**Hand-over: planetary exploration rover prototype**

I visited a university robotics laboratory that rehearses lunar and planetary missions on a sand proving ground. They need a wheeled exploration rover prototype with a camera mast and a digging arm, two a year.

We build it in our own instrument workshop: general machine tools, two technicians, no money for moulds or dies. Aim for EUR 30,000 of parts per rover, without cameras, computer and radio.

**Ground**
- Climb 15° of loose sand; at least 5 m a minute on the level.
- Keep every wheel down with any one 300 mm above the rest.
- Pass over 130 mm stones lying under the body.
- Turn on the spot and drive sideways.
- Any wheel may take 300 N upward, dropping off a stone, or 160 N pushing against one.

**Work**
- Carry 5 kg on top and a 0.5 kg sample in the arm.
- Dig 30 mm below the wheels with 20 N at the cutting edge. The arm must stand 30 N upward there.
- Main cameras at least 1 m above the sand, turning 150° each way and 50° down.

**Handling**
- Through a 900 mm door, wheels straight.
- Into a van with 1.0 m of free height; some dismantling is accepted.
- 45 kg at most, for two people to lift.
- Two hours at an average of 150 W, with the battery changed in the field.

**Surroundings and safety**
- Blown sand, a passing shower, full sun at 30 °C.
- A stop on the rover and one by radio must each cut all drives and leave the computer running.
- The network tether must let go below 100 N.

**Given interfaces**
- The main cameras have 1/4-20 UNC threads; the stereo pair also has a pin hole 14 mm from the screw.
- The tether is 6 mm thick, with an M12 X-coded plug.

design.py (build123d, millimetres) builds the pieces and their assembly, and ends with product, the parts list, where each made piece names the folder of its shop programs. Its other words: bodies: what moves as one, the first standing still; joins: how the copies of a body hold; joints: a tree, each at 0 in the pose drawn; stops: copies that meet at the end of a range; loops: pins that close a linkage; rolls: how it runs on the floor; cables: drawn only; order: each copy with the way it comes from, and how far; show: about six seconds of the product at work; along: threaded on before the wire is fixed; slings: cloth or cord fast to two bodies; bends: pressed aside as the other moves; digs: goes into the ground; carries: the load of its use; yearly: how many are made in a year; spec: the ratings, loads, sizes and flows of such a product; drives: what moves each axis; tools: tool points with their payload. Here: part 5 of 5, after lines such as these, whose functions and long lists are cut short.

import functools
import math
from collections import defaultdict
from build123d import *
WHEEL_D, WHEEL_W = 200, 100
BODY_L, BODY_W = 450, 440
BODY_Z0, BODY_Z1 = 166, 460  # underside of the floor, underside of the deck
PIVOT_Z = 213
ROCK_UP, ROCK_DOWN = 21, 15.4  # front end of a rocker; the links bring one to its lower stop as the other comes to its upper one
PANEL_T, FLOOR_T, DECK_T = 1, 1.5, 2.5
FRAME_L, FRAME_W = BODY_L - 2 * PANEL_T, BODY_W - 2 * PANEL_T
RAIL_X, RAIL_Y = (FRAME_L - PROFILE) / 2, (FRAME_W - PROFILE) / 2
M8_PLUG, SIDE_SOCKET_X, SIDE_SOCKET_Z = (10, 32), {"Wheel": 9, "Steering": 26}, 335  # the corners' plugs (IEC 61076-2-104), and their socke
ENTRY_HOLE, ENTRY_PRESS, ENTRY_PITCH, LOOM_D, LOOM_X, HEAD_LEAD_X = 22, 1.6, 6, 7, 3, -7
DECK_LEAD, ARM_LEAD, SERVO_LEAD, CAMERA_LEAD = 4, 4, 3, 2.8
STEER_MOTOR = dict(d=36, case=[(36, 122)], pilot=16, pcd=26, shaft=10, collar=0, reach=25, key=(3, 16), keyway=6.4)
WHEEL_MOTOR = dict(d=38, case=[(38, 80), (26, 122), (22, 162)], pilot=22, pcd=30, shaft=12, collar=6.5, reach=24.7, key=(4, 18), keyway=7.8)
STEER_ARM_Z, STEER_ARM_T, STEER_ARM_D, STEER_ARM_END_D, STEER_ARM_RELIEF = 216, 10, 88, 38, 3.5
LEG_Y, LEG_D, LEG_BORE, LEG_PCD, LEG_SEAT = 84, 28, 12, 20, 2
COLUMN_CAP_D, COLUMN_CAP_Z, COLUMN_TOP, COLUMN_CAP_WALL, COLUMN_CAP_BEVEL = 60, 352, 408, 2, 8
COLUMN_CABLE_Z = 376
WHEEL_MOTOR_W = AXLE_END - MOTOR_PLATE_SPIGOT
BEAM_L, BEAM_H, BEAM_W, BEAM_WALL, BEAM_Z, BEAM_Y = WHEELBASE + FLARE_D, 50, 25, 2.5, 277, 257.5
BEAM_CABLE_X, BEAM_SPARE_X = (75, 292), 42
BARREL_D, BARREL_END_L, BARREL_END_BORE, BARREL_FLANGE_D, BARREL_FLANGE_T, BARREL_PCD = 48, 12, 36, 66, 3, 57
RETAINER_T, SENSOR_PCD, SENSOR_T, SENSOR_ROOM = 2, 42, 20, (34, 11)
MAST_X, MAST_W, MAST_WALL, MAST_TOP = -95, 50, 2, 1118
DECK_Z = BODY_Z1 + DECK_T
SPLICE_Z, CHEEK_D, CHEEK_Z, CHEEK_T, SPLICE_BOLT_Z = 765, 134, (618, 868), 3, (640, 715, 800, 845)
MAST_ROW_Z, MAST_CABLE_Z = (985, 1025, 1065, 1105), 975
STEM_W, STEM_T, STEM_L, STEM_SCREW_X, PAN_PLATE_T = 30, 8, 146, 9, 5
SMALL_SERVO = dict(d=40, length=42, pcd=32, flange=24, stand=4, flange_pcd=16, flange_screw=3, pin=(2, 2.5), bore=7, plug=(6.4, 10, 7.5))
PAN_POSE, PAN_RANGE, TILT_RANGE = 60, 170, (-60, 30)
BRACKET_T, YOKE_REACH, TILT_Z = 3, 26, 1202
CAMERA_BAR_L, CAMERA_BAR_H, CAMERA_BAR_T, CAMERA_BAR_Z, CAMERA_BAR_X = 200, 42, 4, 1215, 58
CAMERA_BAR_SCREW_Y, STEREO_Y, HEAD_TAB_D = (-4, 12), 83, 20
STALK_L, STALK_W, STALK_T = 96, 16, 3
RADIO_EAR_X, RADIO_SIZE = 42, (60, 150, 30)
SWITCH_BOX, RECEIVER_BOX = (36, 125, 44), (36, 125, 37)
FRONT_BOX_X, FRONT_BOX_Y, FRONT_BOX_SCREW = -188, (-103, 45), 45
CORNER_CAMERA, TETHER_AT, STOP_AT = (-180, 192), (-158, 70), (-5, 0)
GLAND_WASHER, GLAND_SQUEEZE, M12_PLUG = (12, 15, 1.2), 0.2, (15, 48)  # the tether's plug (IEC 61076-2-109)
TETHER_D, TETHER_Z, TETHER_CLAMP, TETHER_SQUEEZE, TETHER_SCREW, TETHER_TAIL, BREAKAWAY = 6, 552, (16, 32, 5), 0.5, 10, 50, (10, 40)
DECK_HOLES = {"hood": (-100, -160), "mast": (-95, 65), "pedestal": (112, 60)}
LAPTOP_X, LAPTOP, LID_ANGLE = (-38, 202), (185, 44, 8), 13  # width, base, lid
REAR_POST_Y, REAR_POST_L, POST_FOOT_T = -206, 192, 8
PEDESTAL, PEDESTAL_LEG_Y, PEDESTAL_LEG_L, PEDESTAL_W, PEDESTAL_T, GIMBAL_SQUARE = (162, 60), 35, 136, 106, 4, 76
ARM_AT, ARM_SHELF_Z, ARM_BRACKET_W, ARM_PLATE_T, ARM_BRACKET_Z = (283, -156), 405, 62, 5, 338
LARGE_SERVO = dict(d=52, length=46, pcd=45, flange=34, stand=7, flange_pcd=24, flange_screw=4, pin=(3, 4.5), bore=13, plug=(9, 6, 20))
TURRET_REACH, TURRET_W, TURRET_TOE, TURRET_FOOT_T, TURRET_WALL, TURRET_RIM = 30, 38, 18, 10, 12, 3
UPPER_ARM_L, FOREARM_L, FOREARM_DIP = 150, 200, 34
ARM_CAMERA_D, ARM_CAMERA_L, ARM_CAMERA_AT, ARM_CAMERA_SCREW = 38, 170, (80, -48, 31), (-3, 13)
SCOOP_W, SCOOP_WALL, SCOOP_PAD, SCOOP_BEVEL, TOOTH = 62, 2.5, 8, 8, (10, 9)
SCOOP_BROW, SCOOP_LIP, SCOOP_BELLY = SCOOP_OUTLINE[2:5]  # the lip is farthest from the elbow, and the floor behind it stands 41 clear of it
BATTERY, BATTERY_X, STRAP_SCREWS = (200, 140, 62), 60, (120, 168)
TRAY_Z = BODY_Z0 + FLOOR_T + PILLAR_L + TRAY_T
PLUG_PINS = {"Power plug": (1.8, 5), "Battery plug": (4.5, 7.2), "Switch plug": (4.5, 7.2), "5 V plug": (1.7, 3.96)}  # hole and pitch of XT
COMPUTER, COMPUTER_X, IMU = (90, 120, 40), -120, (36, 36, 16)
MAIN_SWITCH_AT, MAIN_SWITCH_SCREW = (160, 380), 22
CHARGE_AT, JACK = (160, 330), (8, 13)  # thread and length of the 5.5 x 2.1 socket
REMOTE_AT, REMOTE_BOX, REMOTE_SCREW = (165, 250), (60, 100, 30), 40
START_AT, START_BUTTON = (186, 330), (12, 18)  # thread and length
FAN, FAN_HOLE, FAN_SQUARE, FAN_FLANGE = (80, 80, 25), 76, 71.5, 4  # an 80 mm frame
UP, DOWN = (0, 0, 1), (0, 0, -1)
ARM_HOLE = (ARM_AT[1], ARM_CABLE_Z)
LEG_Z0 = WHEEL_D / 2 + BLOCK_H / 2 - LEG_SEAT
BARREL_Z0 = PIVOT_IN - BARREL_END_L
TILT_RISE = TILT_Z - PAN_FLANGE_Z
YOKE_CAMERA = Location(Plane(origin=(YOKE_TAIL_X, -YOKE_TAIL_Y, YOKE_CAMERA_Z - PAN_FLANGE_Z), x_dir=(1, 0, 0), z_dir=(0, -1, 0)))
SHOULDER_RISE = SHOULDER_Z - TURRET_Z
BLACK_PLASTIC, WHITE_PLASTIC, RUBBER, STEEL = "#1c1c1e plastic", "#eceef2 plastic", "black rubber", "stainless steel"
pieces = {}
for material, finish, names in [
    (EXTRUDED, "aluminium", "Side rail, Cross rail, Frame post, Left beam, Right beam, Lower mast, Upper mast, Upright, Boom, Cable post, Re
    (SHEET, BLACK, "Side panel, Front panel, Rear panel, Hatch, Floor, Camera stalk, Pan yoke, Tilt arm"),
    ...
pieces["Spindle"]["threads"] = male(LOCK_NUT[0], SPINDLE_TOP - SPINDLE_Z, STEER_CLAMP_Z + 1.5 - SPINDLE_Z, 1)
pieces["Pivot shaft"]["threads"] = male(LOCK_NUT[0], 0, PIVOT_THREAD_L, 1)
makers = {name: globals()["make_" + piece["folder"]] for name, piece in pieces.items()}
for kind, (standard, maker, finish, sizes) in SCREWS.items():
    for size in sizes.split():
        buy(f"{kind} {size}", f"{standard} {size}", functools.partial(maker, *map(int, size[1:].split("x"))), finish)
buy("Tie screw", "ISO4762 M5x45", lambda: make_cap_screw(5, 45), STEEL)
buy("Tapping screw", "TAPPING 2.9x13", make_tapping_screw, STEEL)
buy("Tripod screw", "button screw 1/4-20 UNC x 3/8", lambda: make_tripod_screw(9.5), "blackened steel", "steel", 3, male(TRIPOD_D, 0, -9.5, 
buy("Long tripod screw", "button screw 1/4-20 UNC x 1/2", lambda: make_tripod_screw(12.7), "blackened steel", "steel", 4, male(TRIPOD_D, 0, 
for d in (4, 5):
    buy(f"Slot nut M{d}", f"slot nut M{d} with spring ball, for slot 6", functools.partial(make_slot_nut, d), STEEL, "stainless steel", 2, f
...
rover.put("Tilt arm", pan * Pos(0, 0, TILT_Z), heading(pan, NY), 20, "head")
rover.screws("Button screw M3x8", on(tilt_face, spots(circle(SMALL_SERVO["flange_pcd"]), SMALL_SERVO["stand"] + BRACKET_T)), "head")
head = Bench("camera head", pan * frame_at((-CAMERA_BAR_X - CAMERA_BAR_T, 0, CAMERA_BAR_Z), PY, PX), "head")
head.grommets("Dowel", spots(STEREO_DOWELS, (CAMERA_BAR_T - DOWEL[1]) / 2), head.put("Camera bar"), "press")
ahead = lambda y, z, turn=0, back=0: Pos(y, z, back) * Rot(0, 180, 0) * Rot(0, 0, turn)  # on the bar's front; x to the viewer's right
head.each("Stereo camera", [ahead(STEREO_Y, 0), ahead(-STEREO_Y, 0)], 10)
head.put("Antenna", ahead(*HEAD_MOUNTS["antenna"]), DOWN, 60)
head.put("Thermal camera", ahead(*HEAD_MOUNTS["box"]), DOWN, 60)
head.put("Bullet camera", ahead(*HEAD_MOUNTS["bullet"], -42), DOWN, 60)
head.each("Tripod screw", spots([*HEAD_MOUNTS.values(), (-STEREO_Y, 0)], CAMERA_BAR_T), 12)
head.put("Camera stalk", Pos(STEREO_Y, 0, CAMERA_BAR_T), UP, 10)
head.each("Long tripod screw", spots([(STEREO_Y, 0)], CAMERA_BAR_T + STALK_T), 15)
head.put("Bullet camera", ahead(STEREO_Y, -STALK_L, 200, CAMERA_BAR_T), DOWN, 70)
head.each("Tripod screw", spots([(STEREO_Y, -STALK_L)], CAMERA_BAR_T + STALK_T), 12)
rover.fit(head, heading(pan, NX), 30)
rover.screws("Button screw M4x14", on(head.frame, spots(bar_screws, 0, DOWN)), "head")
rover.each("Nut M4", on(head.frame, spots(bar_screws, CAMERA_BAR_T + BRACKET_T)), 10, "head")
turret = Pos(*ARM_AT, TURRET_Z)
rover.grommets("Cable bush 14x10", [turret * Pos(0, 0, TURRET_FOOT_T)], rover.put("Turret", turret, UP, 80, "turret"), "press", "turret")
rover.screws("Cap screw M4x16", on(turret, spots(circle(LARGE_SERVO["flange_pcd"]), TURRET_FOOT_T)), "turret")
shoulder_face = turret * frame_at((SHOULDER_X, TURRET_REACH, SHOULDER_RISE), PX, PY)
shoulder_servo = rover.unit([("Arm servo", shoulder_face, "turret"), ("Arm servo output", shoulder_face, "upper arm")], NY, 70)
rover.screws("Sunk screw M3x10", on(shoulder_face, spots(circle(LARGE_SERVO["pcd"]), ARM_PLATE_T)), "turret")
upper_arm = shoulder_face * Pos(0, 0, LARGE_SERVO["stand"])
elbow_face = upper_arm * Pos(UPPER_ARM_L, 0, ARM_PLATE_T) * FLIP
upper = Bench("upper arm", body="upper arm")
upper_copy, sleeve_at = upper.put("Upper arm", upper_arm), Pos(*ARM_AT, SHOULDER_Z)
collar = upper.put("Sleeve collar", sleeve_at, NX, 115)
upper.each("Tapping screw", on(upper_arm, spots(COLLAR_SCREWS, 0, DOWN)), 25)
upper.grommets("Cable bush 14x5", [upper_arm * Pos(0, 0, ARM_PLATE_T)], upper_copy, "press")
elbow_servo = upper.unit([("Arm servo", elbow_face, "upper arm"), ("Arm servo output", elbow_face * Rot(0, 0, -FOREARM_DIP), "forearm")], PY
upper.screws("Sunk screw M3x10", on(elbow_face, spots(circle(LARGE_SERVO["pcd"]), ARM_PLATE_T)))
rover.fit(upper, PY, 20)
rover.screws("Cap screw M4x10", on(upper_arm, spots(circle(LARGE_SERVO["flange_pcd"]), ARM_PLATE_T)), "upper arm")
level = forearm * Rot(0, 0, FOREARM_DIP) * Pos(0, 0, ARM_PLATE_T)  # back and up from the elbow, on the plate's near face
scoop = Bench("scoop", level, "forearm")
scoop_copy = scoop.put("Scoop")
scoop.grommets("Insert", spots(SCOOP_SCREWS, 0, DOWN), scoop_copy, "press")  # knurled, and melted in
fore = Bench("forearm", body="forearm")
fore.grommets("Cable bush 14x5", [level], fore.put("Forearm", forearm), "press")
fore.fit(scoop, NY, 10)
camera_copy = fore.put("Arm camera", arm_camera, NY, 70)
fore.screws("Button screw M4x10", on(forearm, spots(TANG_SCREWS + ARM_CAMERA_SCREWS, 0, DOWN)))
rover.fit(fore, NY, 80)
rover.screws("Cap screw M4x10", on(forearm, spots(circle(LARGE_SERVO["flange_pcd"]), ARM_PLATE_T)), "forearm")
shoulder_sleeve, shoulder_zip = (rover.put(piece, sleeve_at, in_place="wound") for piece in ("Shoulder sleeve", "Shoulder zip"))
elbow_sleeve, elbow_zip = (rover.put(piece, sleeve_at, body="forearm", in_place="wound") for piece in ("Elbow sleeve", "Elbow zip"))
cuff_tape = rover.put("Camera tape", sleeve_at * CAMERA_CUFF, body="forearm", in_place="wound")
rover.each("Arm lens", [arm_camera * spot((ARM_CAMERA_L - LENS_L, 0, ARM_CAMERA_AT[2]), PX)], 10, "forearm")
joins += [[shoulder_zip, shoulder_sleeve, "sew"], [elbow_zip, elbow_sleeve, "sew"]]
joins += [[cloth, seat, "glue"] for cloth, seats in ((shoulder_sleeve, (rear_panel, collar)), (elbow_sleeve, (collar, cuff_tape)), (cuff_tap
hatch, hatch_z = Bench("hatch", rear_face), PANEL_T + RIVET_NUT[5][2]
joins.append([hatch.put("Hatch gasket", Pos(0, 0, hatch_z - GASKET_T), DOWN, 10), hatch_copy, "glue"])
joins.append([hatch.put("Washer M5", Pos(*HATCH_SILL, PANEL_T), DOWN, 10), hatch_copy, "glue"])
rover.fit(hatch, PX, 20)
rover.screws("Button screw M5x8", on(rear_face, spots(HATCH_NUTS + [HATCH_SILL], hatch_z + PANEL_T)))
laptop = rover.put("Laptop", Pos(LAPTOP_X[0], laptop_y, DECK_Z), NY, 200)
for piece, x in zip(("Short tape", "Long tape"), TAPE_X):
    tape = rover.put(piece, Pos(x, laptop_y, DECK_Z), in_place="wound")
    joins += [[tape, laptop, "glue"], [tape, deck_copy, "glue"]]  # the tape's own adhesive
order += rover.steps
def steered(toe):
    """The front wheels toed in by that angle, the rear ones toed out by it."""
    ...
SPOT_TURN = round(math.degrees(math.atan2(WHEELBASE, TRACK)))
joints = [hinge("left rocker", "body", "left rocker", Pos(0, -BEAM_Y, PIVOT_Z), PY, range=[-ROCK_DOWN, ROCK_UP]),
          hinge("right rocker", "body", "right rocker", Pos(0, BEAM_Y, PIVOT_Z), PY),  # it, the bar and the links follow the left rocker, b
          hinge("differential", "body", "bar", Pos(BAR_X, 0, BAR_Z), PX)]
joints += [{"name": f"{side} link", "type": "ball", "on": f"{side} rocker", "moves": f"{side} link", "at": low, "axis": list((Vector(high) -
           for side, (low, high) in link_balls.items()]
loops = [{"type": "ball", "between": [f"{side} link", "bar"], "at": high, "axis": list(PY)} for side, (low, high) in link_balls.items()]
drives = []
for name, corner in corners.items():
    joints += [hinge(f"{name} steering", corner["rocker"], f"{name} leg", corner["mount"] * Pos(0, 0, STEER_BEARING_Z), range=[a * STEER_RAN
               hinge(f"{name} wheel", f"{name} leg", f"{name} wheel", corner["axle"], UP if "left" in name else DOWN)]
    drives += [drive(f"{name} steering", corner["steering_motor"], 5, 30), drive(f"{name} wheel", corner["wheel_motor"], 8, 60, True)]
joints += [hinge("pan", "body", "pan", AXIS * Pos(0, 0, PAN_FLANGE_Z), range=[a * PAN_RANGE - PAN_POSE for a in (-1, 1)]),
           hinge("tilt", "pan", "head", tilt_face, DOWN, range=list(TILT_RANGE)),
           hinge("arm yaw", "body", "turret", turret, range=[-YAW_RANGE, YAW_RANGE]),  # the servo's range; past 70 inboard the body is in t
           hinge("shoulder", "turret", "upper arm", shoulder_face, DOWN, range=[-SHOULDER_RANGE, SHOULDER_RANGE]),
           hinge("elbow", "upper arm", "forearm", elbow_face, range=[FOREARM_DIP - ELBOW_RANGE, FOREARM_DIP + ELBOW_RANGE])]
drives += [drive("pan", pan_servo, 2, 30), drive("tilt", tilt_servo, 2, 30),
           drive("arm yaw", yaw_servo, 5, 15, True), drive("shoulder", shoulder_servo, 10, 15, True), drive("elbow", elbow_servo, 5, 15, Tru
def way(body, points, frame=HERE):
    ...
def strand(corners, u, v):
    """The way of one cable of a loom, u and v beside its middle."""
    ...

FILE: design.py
def lay(d, corners, finish=RUBBER):
    """A cable along a line of corners, each rounded as widely as its neighbours allow; it runs straight through a point that is in line."""
    legs = [b - a for (_, a), (_, b) in zip(corners, corners[1:])]
    ways = [leg.normalized() for leg in legs]
    turns = [0, *(math.radians(a.get_angle(b)) for a, b in zip(ways, ways[1:])), 0]
    halves, through = [math.tan(turn / 2) for turn in turns], []
    for k, ((body, p), before, after) in enumerate(zip(corners, ways[:1] + ways, ways + ways[-1:])):
        arc = [(p, before)]
        if turns[k] > 0.001:
            radius = min(legs[i].length / (halves[i] + halves[i + 1]) for i in (k - 1, k))
            start, inward, count = p - before * radius * halves[k], (after - before * after.dot(before)).normalized(), math.ceil(turns[k] / 0.8)
            arc = [(start + (before * math.sin(a) + inward * (1 - math.cos(a))) * radius, before * math.cos(a) + inward * math.sin(a))
                   for a in (turns[k] * i / count for i in range(count + 1))]
        through += [[body, [round(v, 2) for v in at], [round(v, 4) for v in along]] for at, along in arc if not through or (at - Vector(through[-1][1])).length > 1.5]
    cables.append({"d": d, "finish": finish, "through": through})


def bridge(start, end, z, *between):
    """From one upright socket to another, at the height z."""
    return way("body", [start, (*start[:2], z), *[(*p, z) for p in between], (*end[:2], z), end])


def plug(board, ref, dx=0):
    x, y, z = plug_tops[board, ref]
    return x + dx, y, z


def port(k):
    """The computer's sockets, in two rows on its top."""
    return COMPUTER_X + (-25, 25)[k % 2], 50 - 20 * (k // 2), TRAY_Z + COMPUTER[2]


# Rails; each fuse is no larger than the plug and the lead behind it bear
#   Battery  25.2 V, 30 A  J1 of the power board, fuse F1 25 A, then the main switch on J2 (4 mm2). It is charged at 3 A through the rear socket, J10, a fuse of 5 A and a blocking diode
#   Drives   25.2 V, 15 A  through the contactors K1 and K2 in series: J3 and J4 (7.5 A each, 1.5 mm2) to the driver boards,
#                          J5 (5 A, 0.5 mm2) to the arm, which takes 4.5 A at its peak, and J6 (2 A, 0.25 mm2) to the head; from there one lead goes on from servo to servo
#   Logic    25.2 V, 3 A   fuse F2 5 A, not cut by the stop: J7 to the computer, with the servos' CAN pair and the contactors' states; it feeds the USB cameras and the inertial unit
#   12 V, 2 A              converter U1: J11 to the network switch (3 W), whose PoE output feeds the radio (6 W), J12 to the ball camera (6 W),
#                          J14 to the fan (3 W), which runs while the main switch is on, and J9 to the remote receiver (1.5 W)
#   5 V, 2 A               converter U2: J13 to the camera hub
# Stop: the button (J8) and the remote's stop contact (J9) lie in the return of all three coils. Either contactor alone cuts the drives; dropped, K2 shorts their rail, which brakes
# the motors, and the brakes of wheels and arm close. The relay K3 holds itself, so nothing starts again until the remote's start contact or the start button across it is closed;
# these are fed only by a K1 that has dropped. K3 then charges the rail through a resistor, and K1 closes 0.4 s later.
# Each driver board has four bridges of 3.6 A, limited to the peak torques (1.5 A a wheel, 0.49 A a steering motor); J1 to J4 each carry one motor and its encoder,
# the wheels, with their brakes fed from the drives' rail, on two-row plugs (J1, J4) and the steering on single-row ones (J2, J3), which cannot be swapped; J6 is CAN, J7 the rocker's angle sensor.
# The arm and head servos have their own drivers, brake outputs and encoders. A driver that hears nothing for 0.5 s shorts its motors and closes its brakes.
# The lamps on the boards are for service, and are seen with the hatch off.
cables = []
CORNER_CABLE, PAIR, LOOP_Z, FRONT_LOOP_Z, BEAM_TOP = 5, 2.7, 385, 335, BEAM_Z + BEAM_H / 2

for (side, turn), front in zip(SIDES.items(), (-1, 1)):
    for end, a in (("front", front), ("rear", -front)):
        name, rocker = f"{end} {side}", f"{side} rocker"
        corner, (inner, outer) = corners[name], (a * x for x in BEAM_CABLE_X)
        loom = way(rocker, [(outer, -BEAM_Y, BEAM_TOP + 6), (outer, -BEAM_Y, BEAM_TOP - 6), (outer, -BEAM_Y, BEAM_Z - 8), (inner, -BEAM_Y, BEAM_Z - 8),
                            (inner, -BEAM_Y, BEAM_TOP - 6), (inner, -BEAM_Y, BEAM_TOP + 6), (inner, -BEAM_Y, LOOP_Z + 5)], turn)
        lead_y, lead_z = WHEEL_MOTOR["case"][1][1] - WHEEL_MOTOR_W + CORNER_CABLE / 2, (WHEEL_D + WHEEL_MOTOR["case"][2][0]) / 2  # it leaves the encoder upward
        from_wheel = way(f"{name} leg", [(0, lead_y, lead_z), (0, LEG_Y, LEG_Z0 + 4), (0, LEG_Y, LEG_Z0 + 16), (0, LEG_Y, STEER_ARM_Z + 3),
                                         (0, LEG_Y, STEER_ARM_Z + 14)], corner["steered"])
        from_steering = way(rocker, [(0, y, COLUMN_CABLE_Z) for y in (STEER_MOTOR["d"] / 2, COLUMN_CAP_D / 2 + 3, COLUMN_CAP_D / 2 + 18)], corner["mount"])
        if end == "front":  # these keep low and ahead of the link and the bar, which pass over the grommet as the wheel climbs
            from_wheel += way(rocker, [(a * 24, LEG_Y + 50, BEAM_Z), (a * 32, LEG_Y + 36, FRONT_LOOP_Z + 22)], corner["mount"])
            from_steering += way(rocker, [(0, COLUMN_CAP_D / 2 + 18, FRONT_LOOP_Z)], corner["mount"])
        else:
            from_wheel += way(rocker, [(a * 10, LEG_Y + 50, BEAM_Z), (-a * 5, LEG_Y + 40, LOOP_Z)], corner["mount"])
        for use, start, v, top, ref in (("Wheel", from_wheel, -PAIR, LOOP_Z, ("J1", "J4")[a > 0]), ("Steering", from_steering, PAIR, COLUMN_CABLE_Z - 8, ("J2", "J3")[a > 0])):
            run, socket, x, plug_end = strand(loom, 0, -front * v), plug(side, ref), a * SIDE_SOCKET_X[use], -BODY_W / 2 - M8_PLUG[1]
            lay(CORNER_CABLE, start + way(rocker, [(run[0][1].X, run[0][1].Y, FRONT_LOOP_Z if end == "front" else top)]) + run
                + way("body", [(x, plug_end - 16, LOOP_Z + 5), (x, plug_end - 16, SIDE_SOCKET_Z), (x, plug_end, SIDE_SOCKET_Z)], turn))
            lay(CORNER_CABLE, way("body", [(x, y - BODY_W / 2, SIDE_SOCKET_Z) for y in (9, 40)], turn) + way("body", [(*socket[:2], SIDE_SOCKET_Z + 12 * (use == "Wheel")), socket]))
    sensor = point(turn, (0, SENSOR_T / 2 - BARREL_Z0, PIVOT_Z + BARREL_D / 2))
    lay(3, bridge(sensor, plug(side, "J7"), 314, point(turn, (0, -75, 0))[:2]))

# ---- Inside the body
battery_end, switch_back, pole = BATTERY_X + BATTERY[0] / 2, FRAME_L / 2 - 34, PLUG_PINS["Battery plug"][1] / 2
for a, y, z, finish in ((1, 52, 322, "red rubber"), (-1, 40, 330, RUBBER)):
    top = plug("power", "J1", a * pole)
    lay(4.5, way("body", [(battery_end, y, 220), (195, y, 220), (195, top[1] + 4 * a, z), (*top[:2], z), top]), finish)
    top, at = plug("power", "J2", a * pole), (MAIN_SWITCH_AT[0] - 12 * a, MAIN_SWITCH_AT[1])
    lay(4.5, way("body", [top, (*top[:2], at[1]), (top[0], *at), (switch_back, *at)]), "red rubber")
charge = plug("power", "J10")
lay(3.5, way("body", [charge, (*charge[:2], CHARGE_AT[1]), (170, *CHARGE_AT), (BODY_L / 2 - JACK[1], *CHARGE_AT)]))
lay(5, bridge(plug("power", "J3"), plug("left", "J5"), 318))
lay(5, bridge(plug("power", "J4"), plug("right", "J5"), 328))
lay(4, bridge(plug("power", "J7"), port(1), 338))
lay(3, bridge(plug("right", "J6"), port(3), 323))
lay(3, bridge(plug("left", "J6"), port(11), 328))
lay(3, bridge((0, -8, TRAY_Z + IMU[2]), port(7), 323))
lay(3, bridge(plug("power", "J8"), (*STOP_AT, DECK_Z), 360))
remote_face, remote_z, remote_feed = FRAME_L / 2 - REMOTE_BOX[2], REMOTE_AT[1] + REMOTE_BOX[1] / 2 - 10, plug("power", "J9")
lay(4, way("body", [remote_feed, (*remote_feed[:2], 344), (105, 100, 344), (140, REMOTE_AT[0], remote_z), (remote_face, REMOTE_AT[0], remote_z)]))
lay(3, way("body", [(remote_face, START_AT[0], remote_z), (remote_face - 16, START_AT[0], remote_z), (remote_face - 16, *START_AT), (BODY_L / 2 - START_BUTTON[1], *START_AT)]))
fan_feed, fan_z = plug("power", "J14"), BODY_Z0 + FLOOR_T + FAN[2] - FAN_FLANGE / 2
lay(3, way("body", [fan_feed, (*fan_feed[:2], 312), (60, 140, 312), (COMPUTER_X + 30, 140, 312), (COMPUTER_X, 140, fan_z), (COMPUTER_X, FAN[1] / 2, fan_z)]))

# ---- Arm: one lead goes from servo to servo, through the hollow shafts and beside the camera's
servo_back, plug_x = -LARGE_SERVO["length"], LARGE_SERVO["plug"][2]
plug_back = servo_back - LARGE_SERVO["plug"][1]
turn_back = plug_back - 3 * ARM_LEAD


def through_wall(source, z, side):
    y = ARM_HOLE[0] + side * ENTRY_PITCH / 2
    return way("body", [source, (*source[:2], z), (BODY_L / 2 - 60, y, ARM_HOLE[1]), (BODY_L / 2 - 22, y, ARM_HOLE[1]), (BODY_L / 2 + 4, y, ARM_HOLE[1])])


def to_socket(body, face):
    return way(body, [(-plug_x, 0, turn_back), (-plug_x, 0, plug_back)], face)


def on_from(body, face):
    return way(body, [(plug_x, 0, plug_back), (plug_x, 0, turn_back), (-4, 0, turn_back), (-4, 0, servo_back)], face)


lay(ARM_LEAD, through_wall(plug("power", "J5"), 330, -1) + way("body", [(ARM_AT[0] - plug_x, ARM_AT[1], ARM_HOLE[1]), point(yaw_face, (-plug_x, 0, plug_back))]))
lay(ARM_LEAD, on_from("body", yaw_face) + way("turret", [(-4, 0, TURRET_FOOT_T + 2), (-4, 0, 24), (-12, -34, SHOULDER_RISE - 10)], turret) + to_socket("turret", shoulder_face))
lay(ARM_LEAD, on_from("turret", shoulder_face) + way("upper arm", [(-4, 0, 8), (-4, 0, 22), (88, 0, 24), (114, 0, ARM_PLATE_T - turn_back)], upper_arm)
    + to_socket("upper arm", elbow_face))
lay(SERVO_LEAD, through_wall(port(10), 350, 1) + way("body", [(ARM_AT[0] + 1.5, ARM_AT[1] + 3.5, z) for z in (ARM_HOLE[1], ARM_SHELF_Z - 55)])
    + way("turret", [(1.5, 3.5, TURRET_FOOT_T + 2), (1.5, 3.5, 28), (-6, -24, SHOULDER_RISE + 10)], turret)
    + way("turret", [(-24, -14, turn_back), (1.5, -3.5, turn_back), (1.5, -3.5, servo_back)], shoulder_face)
    + way("upper arm", [(1.5, -3.5, 8), (1.5, -3.5, 18), (90, -7, 22), (118, -10, ARM_PLATE_T - turn_back), (UPPER_ARM_L, 0, ARM_PLATE_T - turn_back),
                        (UPPER_ARM_L, 0, ARM_PLATE_T - servo_back)], upper_arm)
    + way("forearm", [(0, 0, 1), (0, 0, 17), (45, -30, ARM_CAMERA_AT[2]), (60, *ARM_CAMERA_AT[1:]), ARM_CAMERA_AT], level))

# ---- Mast: the head's cameras hang in two loops, and in a spare bight behind the mast that pays out 200 as the head pans and sheds the rain. Then they run down inside the tube.
# The leads unplug at the cameras, and the split entries let them out when the mast is parted.
PAST_SLEEVES = 11  # beside the splice's sleeves
OUTER_LOOP, INNER_LOOP = [(22, -50, 1135), (5, -42, 1058), (-24, -8, 1000)], [(-6, -42, 1130), (-18, -36, 1062), (-32, -8, 1010)]
up_mast = way("body", [(LOOM_X, 0, 400), (LOOM_X, 0, BODY_Z1 - 8), (LOOM_X, 0, 510), (PAST_SLEEVES, 0, 600), (PAST_SLEEVES, 0, 880), (LOOM_X, 0, 940), (LOOM_X, 0, MAST_CABLE_Z),
                       (MAST_W / 2 - 6, 0, MAST_CABLE_Z), (MAST_W / 2 + 4, 0, MAST_CABLE_Z), (MAST_W / 2 + 20, 0, MAST_CABLE_Z), (40, 8, 880), (48, 44, 880), (60, 22, 960)], AXIS)
head_leads = [(way("head", [(-STEREO_Y - 22, 0, -10), (-STEREO_Y - 40, 0, -10), (-STEREO_Y - 36, -20, 60)], head.frame), OUTER_LOOP, 0),  # stereo camera
              (way("head", [(-73, 56, -12), (-73, 72, -12), (-90, 60, 60)], head.frame), OUTER_LOOP, 2),  # thermal camera
              (way("head", [(-89, -40, -28), (-89, -40, -44), (-120, -30, -44), (-125, -40, 50)], head.frame), OUTER_LOOP, 4),  # bullet camera
              (way("head", [(STEREO_Y + 22, 0, -10), (STEREO_Y + 42, 0, -10), (STEREO_Y + 30, -10, 130), (-20, -30, 135)], head.frame), INNER_LOOP, 6),  # stereo camera
              (way("head", [(58, 36, -19), (40, 36, -19), (30, 40, 125), (-30, -20, 130)], head.frame), INNER_LOOP, 5),  # antenna
              (way("pan", [(35, 10, 14), (52, 10, 14), (52, -40, 40)], yoke.frame * YOKE_CAMERA), INNER_LOOP[1:], 9)]  # yoke camera
for (start, loop, k), (d, u, v) in zip(head_leads, LOOM):
    run = strand(up_mast, u, v)[::-1]
    lay(d, start + way("body", [(x + u, y + v, z) for x, y, z in loop]) + run + way("body", [(*port(k)[:2], 355), port(k)]))
plug_x, plug_z, head_feed = SMALL_SERVO["plug"][2], MAST_TOP + PAN_PLATE_T - SMALL_SERVO["plug"][1], plug("power", "J6")
lay(SERVO_LEAD, way("body", [head_feed, (*head_feed[:2], 382)]) + way("body", [(HEAD_LEAD_X, 0, z) for z in (382, BODY_Z1 - 8, 510)]
                                                                      + [(-PAST_SLEEVES, 0, 600), (-PAST_SLEEVES, 0, 1000), (-plug_x, 0, 1060), (-plug_x, 0, plug_z)], AXIS))
lay(SERVO_LEAD, way("body", [(plug_x, 0, plug_z), (plug_x, 0, plug_z - 11), (17, 15, 1080), (17, 15, 1058), (0, 0, 1058), (0, 0, MAST_TOP + PAN_PLATE_T + 2)], AXIS)
    + way("pan", [(0, 0, 0), (0, 0, 10), (34, 0, 10), (34, 50, TILT_RISE - 6), (plug_x, 50, TILT_RISE), (plug_x, YOKE_REACH + SMALL_SERVO["plug"][1], TILT_RISE)], yoke.frame))

# ---- Deck
GREY, LAPTOP_TOP = "#b9bfc8 rubber", DECK_Z + LAPTOP[1] + 3
box_side, switch_top, hub_top = FRONT_BOX_X + SWITCH_BOX[0] / 2, DECK_Z + SWITCH_BOX[2], DECK_Z + RECEIVER_BOX[2]


def up_through(hole, k, source, z, rise, before=()):
    d, dx, dy = ENTRIES[DECK_ENTRIES[hole]][1][k]
    x, y = DECK_HOLES[hole][0] + dx, DECK_HOLES[hole][1] + dy
    return way("body", [*before, source, (*source[:2], z)] + [(x, y, high) for high in (z, BODY_Z1 - 5, DECK_Z + 3, DECK_Z + rise)])


def to_hub(dx, y, z):
    return way("body", [(FRONT_BOX_X + dx, y, z), (FRONT_BOX_X + dx, y, hub_top)])


for k, source, z, y in ((1, port(8), 380, -125), (0, plug("power", "J11"), 390, -105)):  # Ethernet and 12 V to the switch
    start = up_through("hood", k, source, z, 24)
    lay(DECK_LEAD, start + way("body", [(start[-1][1].X, y, DECK_Z + 24), (box_side, y, DECK_Z + 24)]))
for k, source, y in ((1, (COMPUTER_X, 30, port(0)[2]), 85), (0, plug("power", "J13"), 100)):  # USB and 5 V to the hub
    lay(DECK_LEAD, up_through("mast", k, source, 400, 32) + way("body", [(MAST_X - 25, y, DECK_Z + 32), (box_side + 14, y, DECK_Z + 22), (box_side, y, DECK_Z + 22)]))
for k, source, z, dx in ((2, (COMPUTER_X, 50, port(0)[2]), 372, -2.2), (1, plug("power", "J12"), 350, 2.2)):  # Ethernet and 12 V to the ball camera
    lay(DECK_LEAD, up_through("pedestal", k, source, z, 30) + way("body", [(PEDESTAL[0] + dx, PEDESTAL[1], DECK_Z + high) for high in (70, PEDESTAL_LEG_L + PEDESTAL_T)]))
from_remote = [(remote_face - dx, REMOTE_AT[0] - 22, z) for dx, z in ((0, remote_z), (14, remote_z), (14, 345))]
lay(DECK_LEAD, up_through("pedestal", 0, (remote_face - 14, 30, 365), 420, 26, from_remote)  # the receiver's antenna
    + way("body", [(DECK_HOLES["pedestal"][0], -15, DECK_Z + 6), (185, -10, DECK_Z + 6), (190, -15, LAPTOP_TOP), (190, -130, LAPTOP_TOP), (213, -165, LAPTOP_TOP + 16),
                   (210, -160, 640), (210, -168, 710),
                   (RAIL_X, REAR_POST_Y, 710), (RAIL_X, REAR_POST_Y, DECK_Z + POST_FOOT_T + REAR_POST_L + 22)]))
COIL_AT, COIL_SIZE, COIL_CORNERS = (-92, 712), (88, 112), 20  # the radio's spare cable hangs round it
coil = [(COIL_AT[0] + (COIL_SIZE[0] - k / 2) * math.cos(a := math.radians(200 - 45 * k)), -38 - k, COIL_AT[1] + (COIL_SIZE[1] - k / 2) * math.sin(a)) for k in range(COIL_CORNERS)]
lay(7, way("body", [(FRONT_BOX_X, -70, switch_top), (FRONT_BOX_X, -70, switch_top + 24), (-140, -40, 550), (-142, -36, 620), *coil,
                    (-8, -60, 690), (-40, -60, 580), (MAST_X, -48, 580), (MAST_X, -48, SPLICE_Z + 10 - RADIO_SIZE[1])]))
lay(5, way("body", [(box_side, -70, DECK_Z + 30), (-140, -70, DECK_Z + 30), (-110, -85, DECK_Z + 62), (-70, -70, DECK_Z + 30), (LAPTOP_X[0], -70, DECK_Z + 30)]), GREY)  # laptop
lay(6, way("body", [(-174, CORNER_CAMERA[1] - CORNER_CAMERA_SIZE[1] / 2, DECK_Z + 12), (-174, 150, DECK_Z + 14), (-166, 110, 520), (-168, 30, 545)]) + to_hub(4, -2, 535), GREY)  # corner camera
lay(4, way("body", [(-285, 20, 704), (-250, 20, 704), (-175, 20, 725), (-150, 22, 640), (-150, 60, 590), (-150, 115, 650), (-165, 130, 560)]) + to_hub(0, 95, 530))  # depth camera
lay(4, way("body", [(-9, -4, 14), (12, -4, 14)], AXIS * mast_camera)  # front mast camera
    + way("body", [(-127, -24, 1007), (-127, -36, 900), (-127, -16, 820), (-132, -16, 700), (-134, -18, 570), (-175, -22, 560)]) + to_hub(8, 22, 545))
lay(2.5, way("head", [(STEREO_Y - 8, -STALK_L - 10, CAMERA_BAR_T - 16), (STEREO_Y - 12, -STALK_L - 24, CAMERA_BAR_T - 16)], head.frame)  # camera on the stalk
    + way("body", [(-162, 12, 961), (-157, 14, 869), (-140, 30, 850), (-112, 34, 900), (-118, 34, 975), (-172, 34, 965), (-172, 34, 885), (-132, 22, 850), (-132, 18, 700),
                   (-134, 20, 590)]) + to_hub(-6, 48, 560))
tether_port = (COMPUTER_X - 38, 40, port(0)[2])
socket_z, tail_end = DECK_Z + GLAND_WASHER[2] - GLAND_SQUEEZE, point(AXIS * anchor, (-TETHER_CLAMP[0] / 2 - 2, 0, 0))
lay(DECK_LEAD, way("body", [tether_port, (*tether_port[:2], 350), (*TETHER_AT, 400), (*TETHER_AT, socket_z - 10)]))
lay(TETHER_D, way("body", [(*TETHER_AT, socket_z + M12_PLUG[1]), (*TETHER_AT, TETHER_Z - 10), (-124, 56, TETHER_Z), (-124, *tail_end[1:]), tail_end]))  # the slack bight
lay(TETHER_D, way("body", [(TETHER_TAIL + BREAKAWAY[1] + x, 0, 0) for x in (0, 25)], AXIS * anchor)  # the tether
    + way("body", [(-334, 60, 489), (-553, 160, 238), (-769, 200, 100), (-951, 298, 3), (-1100, 380, 3)]))

if __name__ == "__main__":
    shapes = {name: makers[name]() for name in places}
    assembly = Compound(children=[
        *[place * shapes["Side rail"] for place in places["Side rail"]],  # Side rail
        *[place * shapes["Slot nut M4"] for place in places["Slot nut M4"]],  # Slot nut M4
        *[place * shapes["Slot nut M5"] for place in places["Slot nut M5"]],  # Slot nut M5
        *[place * shapes["Cross rail"] for place in places["Cross rail"]],  # Cross rail
        *[place * shapes["Cap screw M5x25"] for place in places["Cap screw M5x25"]],  # Cap screw M5x25
        *[place * shapes["Frame post"] for place in places["Frame post"]],  # Frame post
        *[place * shapes["Rear panel"] for place in places["Rear panel"]],  # Rear panel
        *[place * shapes["Arm entry"] for place in places["Arm entry"]],  # Arm entry
        *[place * shapes["Rivet nut M5"] for place in places["Rivet nut M5"]],  # Rivet nut M5
        *[place * shapes["Main switch"] for place in places["Main switch"]],  # Main switch
        *[place * shapes["Button screw M4x8"] for place in places["Button screw M4x8"]],  # Button screw M4x8
        *[place * shapes["Charge socket"] for place in places["Charge socket"]],  # Charge socket
        *[place * shapes["Socket nut"] for place in places["Socket nut"]],  # Socket nut
        *[place * shapes["Start button"] for place in places["Start button"]],  # Start button
        *[place * shapes["Gland nut"] for place in places["Gland nut"]],  # Gland nut
        *[place * shapes["Remote receiver"] for place in places["Remote receiver"]],  # Remote receiver
        *[place * shapes["Corner strip"] for place in places["Corner strip"]],  # Corner strip
        *[place * shapes["Button screw M4x6"] for place in places["Button screw M4x6"]],  # Button screw M4x6
        *[place * shapes["Arm bracket"] for place in places["Arm bracket"]],  # Arm bracket
        *[place * shapes["Bracket gusset"] for place in places["Bracket gusset"]],  # Bracket gusset
        *[place * shapes["Washer M5"] for place in places["Washer M5"]],  # Washer M5
        *[place * shapes["Button screw M5x12"] for place in places["Button screw M5x12"]],  # Button screw M5x12
        *[place * shapes["Arm servo"] for place in places["Arm servo"]],  # Arm servo
        *[place * shapes["Arm servo output"] for place in places["Arm servo output"]],  # Arm servo output
        *[place * shapes["Sunk screw M3x10"] for place in places["Sunk screw M3x10"]],  # Sunk screw M3x10
        *[place * shapes["Front panel"] for place in places["Front panel"]],  # Front panel
        *[place * shapes["Side panel"] for place in places["Side panel"]],  # Side panel
        *[place * shapes["Wheel connector"] for place in places["Wheel connector"]],  # Wheel connector
        *[place * shapes["Steering connector"] for place in places["Steering connector"]],  # Steering connector
        *[place * shapes["Nut M4"] for place in places["Nut M4"]],  # Nut M4
        *[place * shapes["Pivot plate"] for place in places["Pivot plate"]],  # Pivot plate
        *[place * shapes["Pivot barrel"] for place in places["Pivot barrel"]],  # Pivot barrel
        *[place * shapes["Pivot bearing inner ring"] for place in places["Pivot bearing inner ring"]],  # Pivot bearing inner ring
        *[place * shapes["Pivot bearing outer ring"] for place in places["Pivot bearing outer ring"]],  # Pivot bearing outer ring
        *[place * shapes["Pivot spacer"] for place in places["Pivot spacer"]],  # Pivot spacer
        *[place * shapes["Shaft spacer"] for place in places["Shaft spacer"]],  # Shaft spacer
        *[place * shapes["Pivot retainer"] for place in places["Pivot retainer"]],  # Pivot retainer
        *[place * shapes["Pivot seal"] for place in places["Pivot seal"]],  # Pivot seal
        *[place * shapes["Button screw M4x10"] for place in places["Button screw M4x10"]],  # Button screw M4x10
        *[place * shapes["Buffer"] for place in places["Buffer"]],  # Buffer
        *[place * shapes["Pivot hub"] for place in places["Pivot hub"]],  # Pivot hub
        *[place * shapes["Pivot shaft"] for place in places["Pivot shaft"]],  # Pivot shaft
        *[place * shapes["Sunk screw M4x10"] for place in places["Sunk screw M4x10"]],  # Sunk screw M4x10
        *[place * shapes["Nut spacer"] for place in places["Nut spacer"]],  # Nut spacer
        *[place * shapes["Lock nut"] for place in places["Lock nut"]],  # Lock nut
        *[place * shapes["Angle sensor"] for place in places["Angle sensor"]],  # Angle sensor
        *[place * shapes["Sensor magnet"] for place in places["Sensor magnet"]],  # Sensor magnet
        *[place * shapes["Button screw M3x25"] for place in places["Button screw M3x25"]],  # Button screw M3x25
        *[place * shapes["Tray"] for place in places["Tray"]],  # Tray
        *[place * shapes["Standoff"] for place in places["Standoff"]],  # Standoff
        *[place * shapes["Computer"] for place in places["Computer"]],  # Computer
        *[place * shapes["Inertial unit"] for place in places["Inertial unit"]],  # Inertial unit
        *[place * shapes["Heat sink"] for place in places["Heat sink"]],  # Heat sink
        *[place * shapes["Driver board"] for place in places["Driver board"]],  # Driver board
        *[place * shapes["Motor plug"] for place in places["Motor plug"]],  # Motor plug
        *[place * shapes["Steering plug"] for place in places["Steering plug"]],  # Steering plug
        *[place * shapes["Power plug"] for place in places["Power plug"]],  # Power plug
        *[place * shapes["Bus plug"] for place in places["Bus plug"]],  # Bus plug
        *[place * shapes["Sensor plug"] for place in places["Sensor plug"]],  # Sensor plug
        *[place * shapes["Button screw M3x6"] for place in places["Button screw M3x6"]],  # Button screw M3x6
        *[place * shapes["Power board"] for place in places["Power board"]],  # Power board
        *[place * shapes["Battery plug"] for place in places["Battery plug"]],  # Battery plug
        *[place * shapes["Switch plug"] for place in places["Switch plug"]],  # Switch plug
        *[place * shapes["Arm plug"] for place in places["Arm plug"]],  # Arm plug
        *[place * shapes["Computer plug"] for place in places["Computer plug"]],  # Computer plug
        *[place * shapes["Stop plug"] for place in places["Stop plug"]],  # Stop plug
        *[place * shapes["Remote plug"] for place in places["Remote plug"]],  # Remote plug
        *[place * shapes["Charge plug"] for place in places["Charge plug"]],  # Charge plug
        *[place * shapes["12 V plug"] for place in places["12 V plug"]],  # 12 V plug
        *[place * shapes["5 V plug"] for place in places["5 V plug"]],  # 5 V plug
        *[place * shapes["Floor"] for place in places["Floor"]],  # Floor
        *[place * shapes["Fan"] for place in places["Fan"]],  # Fan
        *[place * shapes["Air filter"] for place in places["Air filter"]],  # Air filter
        *[place * shapes["Cap screw M4x20"] for place in places["Cap screw M4x20"]],  # Cap screw M4x20
        *[place * shapes["Battery runner"] for place in places["Battery runner"]],  # Battery runner
        *[place * shapes["Tapping screw"] for place in places["Tapping screw"]],  # Tapping screw
        *[place * shapes["Battery"] for place in places["Battery"]],  # Battery
        *[place * shapes["Battery strap"] for place in places["Battery strap"]],  # Battery strap
        *[place * shapes["Rivet nut M4"] for place in places["Rivet nut M4"]],  # Rivet nut M4
        *[place * shapes["Battery pad"] for place in places["Battery pad"]],  # Battery pad
        *[place * shapes["Button screw M4x14"] for place in places["Button screw M4x14"]],  # Button screw M4x14
        *[place * shapes["Pillar"] for place in places["Pillar"]],  # Pillar
        *[place * shapes["Left beam"] for place in places["Left beam"]],  # Left beam
        *[place * shapes["Grommet"] for place in places["Grommet"]],  # Grommet
        *[place * shapes["Blanking plug"] for place in places["Blanking plug"]],  # Blanking plug
        *[place * shapes["Link lug"] for place in places["Link lug"]],  # Link lug
        *[place * shapes["Hub"] for place in places["Hub"]],  # Hub
        *[place * shapes["Wheel seal"] for place in places["Wheel seal"]],  # Wheel seal
        *[place * shapes["Wheel bearing inner ring"] for place in places["Wheel bearing inner ring"]],  # Wheel bearing inner ring
        *[place * shapes["Wheel bearing outer ring"] for place in places["Wheel bearing outer ring"]],  # Wheel bearing outer ring
        *[place * shapes["Wheel gearmotor"] for place in places["Wheel gearmotor"]],  # Wheel gearmotor
        *[place * shapes["Wheel gearmotor shaft"] for place in places["Wheel gearmotor shaft"]],  # Wheel gearmotor shaft
        *[place * shapes["Motor plate"] for place in places["Motor plate"]],  # Motor plate
        *[place * shapes["Rim"] for place in places["Rim"]],  # Rim
        *[place * shapes["Tread liner"] for place in places["Tread liner"]],  # Tread liner
        *[place * shapes["Tread"] for place in places["Tread"]],  # Tread
        *[place * shapes["Tread clip"] for place in places["Tread clip"]],  # Tread clip
        *[place * shapes["Button screw M3x8"] for place in places["Button screw M3x8"]],  # Button screw M3x8
        *[place * shapes["Spider"] for place in places["Spider"]],  # Spider
        *[place * shapes["Axle"] for place in places["Axle"]],  # Axle
        *[place * shapes["Axle spacer"] for place in places["Axle spacer"]],  # Axle spacer
        *[place * shapes["Wheel driver"] for place in places["Wheel driver"]],  # Wheel driver
        *[place * shapes["End washer"] for place in places["End washer"]],  # End washer
        *[place * shapes["Black screw M5x8"] for place in places["Black screw M5x8"]],  # Black screw M5x8
        *[place * shapes["Driver ring"] for place in places["Driver ring"]],  # Driver ring
        *[place * shapes["Hub cap"] for place in places["Hub cap"]],  # Hub cap
        *[place * shapes["Button screw M3x10"] for place in places["Button screw M3x10"]],  # Button screw M3x10
        *[place * shapes["Column tube"] for place in places["Column tube"]],  # Column tube
        *[place * shapes["Steering gearmotor"] for place in places["Steering gearmotor"]],  # Steering gearmotor
        *[place * shapes["Steering gearmotor shaft"] for place in places["Steering gearmotor shaft"]],  # Steering gearmotor shaft
        *[place * shapes["Cap screw M3x10"] for place in places["Cap screw M3x10"]],  # Cap screw M3x10
        *[place * shapes["Column cap"] for place in places["Column cap"]],  # Column cap
        *[place * shapes["Cable seal"] for place in places["Cable seal"]],  # Cable seal
        *[place * shapes["Steering arm"] for place in places["Steering arm"]],  # Steering arm
        *[place * shapes["Leg"] for place in places["Leg"]],  # Leg
        *[place * shapes["Dowel"] for place in places["Dowel"]],  # Dowel
        *[place * shapes["Cap screw M4x16"] for place in places["Cap screw M4x16"]],  # Cap screw M4x16
        *[place * shapes["Leg block"] for place in places["Leg block"]],  # Leg block
        *[place * shapes["Column base"] for place in places["Column base"]],  # Column base
        *[place * shapes["Steering seal"] for place in places["Steering seal"]],  # Steering seal
        *[place * shapes["Stop dowel"] for place in places["Stop dowel"]],  # Stop dowel
        *[place * shapes["Steering bearing inner ring"] for place in places["Steering bearing inner ring"]],  # Steering bearing inner ring
        *[place * shapes["Steering bearing outer ring"] for place in places["Steering bearing outer ring"]],  # Steering bearing outer ring
        *[place * shapes["Column spacer"] for place in places["Column spacer"]],  # Column spacer
        *[place * shapes["Spindle spacer"] for place in places["Spindle spacer"]],  # Spindle spacer
        *[place * shapes["Spindle"] for place in places["Spindle"]],  # Spindle
        *[place * shapes["Shim"] for place in places["Shim"]],  # Shim
        *[place * shapes["Column bracket"] for place in places["Column bracket"]],  # Column bracket
        *[place * shapes["Cap screw M4x25"] for place in places["Cap screw M4x25"]],  # Cap screw M4x25
        *[place * shapes["Block plug"] for place in places["Block plug"]],  # Block plug
        *[place * shapes["Cap screw M5x10"] for place in places["Cap screw M5x10"]],  # Cap screw M5x10
        *[place * shapes["Crush sleeve"] for place in places["Crush sleeve"]],  # Crush sleeve
        *[place * shapes["Black screw M5x35"] for place in places["Black screw M5x35"]],  # Black screw M5x35
        *[place * shapes["Right beam"] for place in places["Right beam"]],  # Right beam
        *[place * shapes["Bar block"] for place in places["Bar block"]],  # Bar block
        *[place * shapes["Bar bush"] for place in places["Bar bush"]],  # Bar bush
        *[place * shapes["Button screw M5x14"] for place in places["Button screw M5x14"]],  # Button screw M5x14
        *[place * shapes["Differential bar"] for place in places["Differential bar"]],  # Differential bar
        *[place * shapes["Bar pin"] for place in places["Bar pin"]],  # Bar pin
        *[place * shapes["Sunk screw M5x16"] for place in places["Sunk screw M5x16"]],  # Sunk screw M5x16
        *[place * shapes["Pin washer"] for place in places["Pin washer"]],  # Pin washer
        *[place * shapes["Link rod"] for place in places["Link rod"]],  # Link rod
        *[place * shapes["Jam nut"] for place in places["Jam nut"]],  # Jam nut
        *[place * shapes["Rod end"] for place in places["Rod end"]],  # Rod end
        *[place * shapes["Ball stud"] for place in places["Ball stud"]],  # Ball stud
        *[place * shapes["Deck"] for place in places["Deck"]],  # Deck
        *[place * shapes["Double entry"] for place in places["Double entry"]],  # Double entry
        *[place * shapes["Triple entry"] for place in places["Triple entry"]],  # Triple entry
        *[place * shapes["Mast floor entry"] for place in places["Mast floor entry"]],  # Mast floor entry
        *[place * shapes["Gland washer"] for place in places["Gland washer"]],  # Gland washer
        *[place * shapes["Tether socket"] for place in places["Tether socket"]],  # Tether socket
        *[place * shapes["Network switch"] for place in places["Network switch"]],  # Network switch
        *[place * shapes["Camera hub"] for place in places["Camera hub"]],  # Camera hub
        *[place * shapes["Stop box"] for place in places["Stop box"]],  # Stop box
        *[place * shapes["Stop button"] for place in places["Stop button"]],  # Stop button
        *[place * shapes["Corner camera"] for place in places["Corner camera"]],  # Corner camera
        *[place * shapes["Tripod screw"] for place in places["Tripod screw"]],  # Tripod screw
        *[place * shapes["Cable post"] for place in places["Cable post"]],  # Cable post
        *[place * shapes["Cable hood"] for place in places["Cable hood"]],  # Cable hood
        *[place * shapes["Button screw M3x4"] for place in places["Button screw M3x4"]],  # Button screw M3x4
        *[place * shapes["Pedestal plate"] for place in places["Pedestal plate"]],  # Pedestal plate
        *[place * shapes["Pedestal leg"] for place in places["Pedestal leg"]],  # Pedestal leg
        *[place * shapes["Gimbal base"] for place in places["Gimbal base"]],  # Gimbal base
        *[place * shapes["Gimbal ball"] for place in places["Gimbal ball"]],  # Gimbal ball
        *[place * shapes["Side camera"] for place in places["Side camera"]],  # Side camera
        *[place * shapes["Stick camera"] for place in places["Stick camera"]],  # Stick camera
        *[place * shapes["Post foot"] for place in places["Post foot"]],  # Post foot
        *[place * shapes["Rear post"] for place in places["Rear post"]],  # Rear post
        *[place * shapes["Post antenna"] for place in places["Post antenna"]],  # Post antenna
        *[place * shapes["Button screw M5x16"] for place in places["Button screw M5x16"]],  # Button screw M5x16
        *[place * shapes["Button screw M5x8"] for place in places["Button screw M5x8"]],  # Button screw M5x8
        *[place * shapes["Mast foot"] for place in places["Mast foot"]],  # Mast foot
        *[place * shapes["Boom"] for place in places["Boom"]],  # Boom
        *[place * shapes["Boom cap"] for place in places["Boom cap"]],  # Boom cap
        *[place * shapes["Depth camera"] for place in places["Depth camera"]],  # Depth camera
        *[place * shapes["Upright"] for place in places["Upright"]],  # Upright
        *[place * shapes["Tether clamp"] for place in places["Tether clamp"]],  # Tether clamp
        *[place * shapes["Tether coupling"] for place in places["Tether coupling"]],  # Tether coupling
        *[place * shapes["Button screw M4x16"] for place in places["Button screw M4x16"]],  # Button screw M4x16
        *[place * shapes["Lower mast"] for place in places["Lower mast"]],  # Lower mast
        *[place * shapes["Pan plate"] for place in places["Pan plate"]],  # Pan plate
        *[place * shapes["Pan stem"] for place in places["Pan stem"]],  # Pan stem
        *[place * shapes["Head servo"] for place in places["Head servo"]],  # Head servo
        *[place * shapes["Head servo output"] for place in places["Head servo output"]],  # Head servo output
        *[place * shapes["Upper mast"] for place in places["Upper mast"]],  # Upper mast
        *[place * shapes["Mast wall entry"] for place in places["Mast wall entry"]],  # Mast wall entry
        *[place * shapes["Mast camera"] for place in places["Mast camera"]],  # Mast camera
        *[place * shapes["Tie spacer"] for place in places["Tie spacer"]],  # Tie spacer
        *[place * shapes["Tie screw"] for place in places["Tie screw"]],  # Tie screw
        *[place * shapes["Splice sleeve"] for place in places["Splice sleeve"]],  # Splice sleeve
        *[place * shapes["Mast cheek"] for place in places["Mast cheek"]],  # Mast cheek
        *[place * shapes["Button screw M6x65"] for place in places["Button screw M6x65"]],  # Button screw M6x65
        *[place * shapes["Splice nut"] for place in places["Splice nut"]],  # Splice nut
        *[place * shapes["Radio"] for place in places["Radio"]],  # Radio
        *[place * shapes["Pan yoke"] for place in places["Pan yoke"]],  # Pan yoke
        *[place * shapes["Cable bush 7x3"] for place in places["Cable bush 7x3"]],  # Cable bush 7x3
        *[place * shapes["Yoke camera"] for place in places["Yoke camera"]],  # Yoke camera
        *[place * shapes["Tilt arm"] for place in places["Tilt arm"]],  # Tilt arm
        *[place * shapes["Camera bar"] for place in places["Camera bar"]],  # Camera bar
        *[place * shapes["Stereo camera"] for place in places["Stereo camera"]],  # Stereo camera
        *[place * shapes["Antenna"] for place in places["Antenna"]],  # Antenna
        *[place * shapes["Thermal camera"] for place in places["Thermal camera"]],  # Thermal camera
        *[place * shapes["Bullet camera"] for place in places["Bullet camera"]],  # Bullet camera
        *[place * shapes["Camera stalk"] for place in places["Camera stalk"]],  # Camera stalk
        *[place * shapes["Long tripod screw"] for place in places["Long tripod screw"]],  # Long tripod screw
        *[place * shapes["Turret"] for place in places["Turret"]],  # Turret
        *[place * shapes["Cable bush 14x10"] for place in places["Cable bush 14x10"]],  # Cable bush 14x10
        *[place * shapes["Upper arm"] for place in places["Upper arm"]],  # Upper arm
        *[place * shapes["Sleeve collar"] for place in places["Sleeve collar"]],  # Sleeve collar
        *[place * shapes["Cable bush 14x5"] for place in places["Cable bush 14x5"]],  # Cable bush 14x5
        *[place * shapes["Cap screw M4x10"] for place in places["Cap screw M4x10"]],  # Cap screw M4x10
        *[place * shapes["Scoop"] for place in places["Scoop"]],  # Scoop
        *[place * shapes["Insert"] for place in places["Insert"]],  # Insert
        *[place * shapes["Forearm"] for place in places["Forearm"]],  # Forearm
        *[place * shapes["Arm camera"] for place in places["Arm camera"]],  # Arm camera
        *[place * shapes["Shoulder sleeve"] for place in places["Shoulder sleeve"]],  # Shoulder sleeve
        *[place * shapes["Shoulder zip"] for place in places["Shoulder zip"]],  # Shoulder zip
        *[place * shapes["Elbow sleeve"] for place in places["Elbow sleeve"]],  # Elbow sleeve
        *[place * shapes["Elbow zip"] for place in places["Elbow zip"]],  # Elbow zip
        *[place * shapes["Camera tape"] for place in places["Camera tape"]],  # Camera tape
        *[place * shapes["Arm lens"] for place in places["Arm lens"]],  # Arm lens
        *[place * shapes["Hatch"] for place in places["Hatch"]],  # Hatch
        *[place * shapes["Hatch gasket"] for place in places["Hatch gasket"]],  # Hatch gasket
        *[place * shapes["Laptop"] for place in places["Laptop"]],  # Laptop
        *[place * shapes["Short tape"] for place in places["Short tape"]],  # Short tape
        *[place * shapes["Long tape"] for place in places["Long tape"]],  # Long tape
    ])

product = {
    "name": "Planetary exploration rover prototype",
    "yearly": 2,
    "pieces": {name: pieces[name] for name in places},
    "bodies": dict(bodies),
    "joins": joins,
    "joints": joints,
    "loops": loops,
    "stops": [{"joint": "left rocker", "at": ROCK_UP, "between": [pivot_hubs["left"], buffers["left"][1]]},
              {"joint": "left rocker", "at": -ROCK_DOWN, "between": [pivot_hubs["left"], buffers["left"][0]]}],
    "slings": [[copy, "body", "upper arm"] for copy in (shoulder_sleeve, shoulder_zip)] + [[copy, "upper arm", "forearm"] for copy in (elbow_sleeve, elbow_zip)],
    "bends": [[shoulder_sleeve, copy] for copy in (*bodies["turret"], elbow_sleeve)],  # the turret turns inside the cloth, and pushes it aside
    "drives": drives,
    "rolls": {"along": list(NX), "wheels": [[f"{name} wheel", corner["tread"]] for name, corner in corners.items()]},
    "tools": [{"on": scoop_copy, "at": point(level, (*SCOOP_LIP, SCOOP_W / 2)), "payload_kg": 0.5}],
    "digs": [scoop_copy],
    "carries": [{"on": [deck_copy], "newtons": 50}],
    "cables": cables,
    "order": order,
    "show": [
        {"move": {**steered(0), "pan": -PAN_POSE, "tilt": -25}, "seconds": 0.6},
        {"move": {"roll": 400, "pan": -140}, "seconds": 1.6},
        {"move": {**steered(SPOT_TURN), "shoulder": -34, "elbow": -55, "tilt": -45, "pan": 85}, "seconds": 1.2},
        {"move": {"shoulder": -58, "elbow": -4}, "seconds": 0.7},
        {"move": {"elbow": 45}, "seconds": 0.6},
        {"move": {"shoulder": 28, "elbow": 5, "arm yaw": 35, "pan": 105}, "seconds": 1},
        {"move": {"elbow": -84}, "seconds": 0.7},
    ],
    "spec": {"grams": 33300, "volts": 25.2, "watts": 150, "run_hours": 2,
             "loads": [{"on": corners["front left"]["tread"], "newtons": 300, "way": list(UP)},  # a wheel drops off a stone, at 3 g
                       {"on": corners["front left"]["tread"], "newtons": 160, "way": list(PX)},  # it stalls against one
                       {"on": scoop_copy, "newtons": 30, "way": list(UP)}]},
}
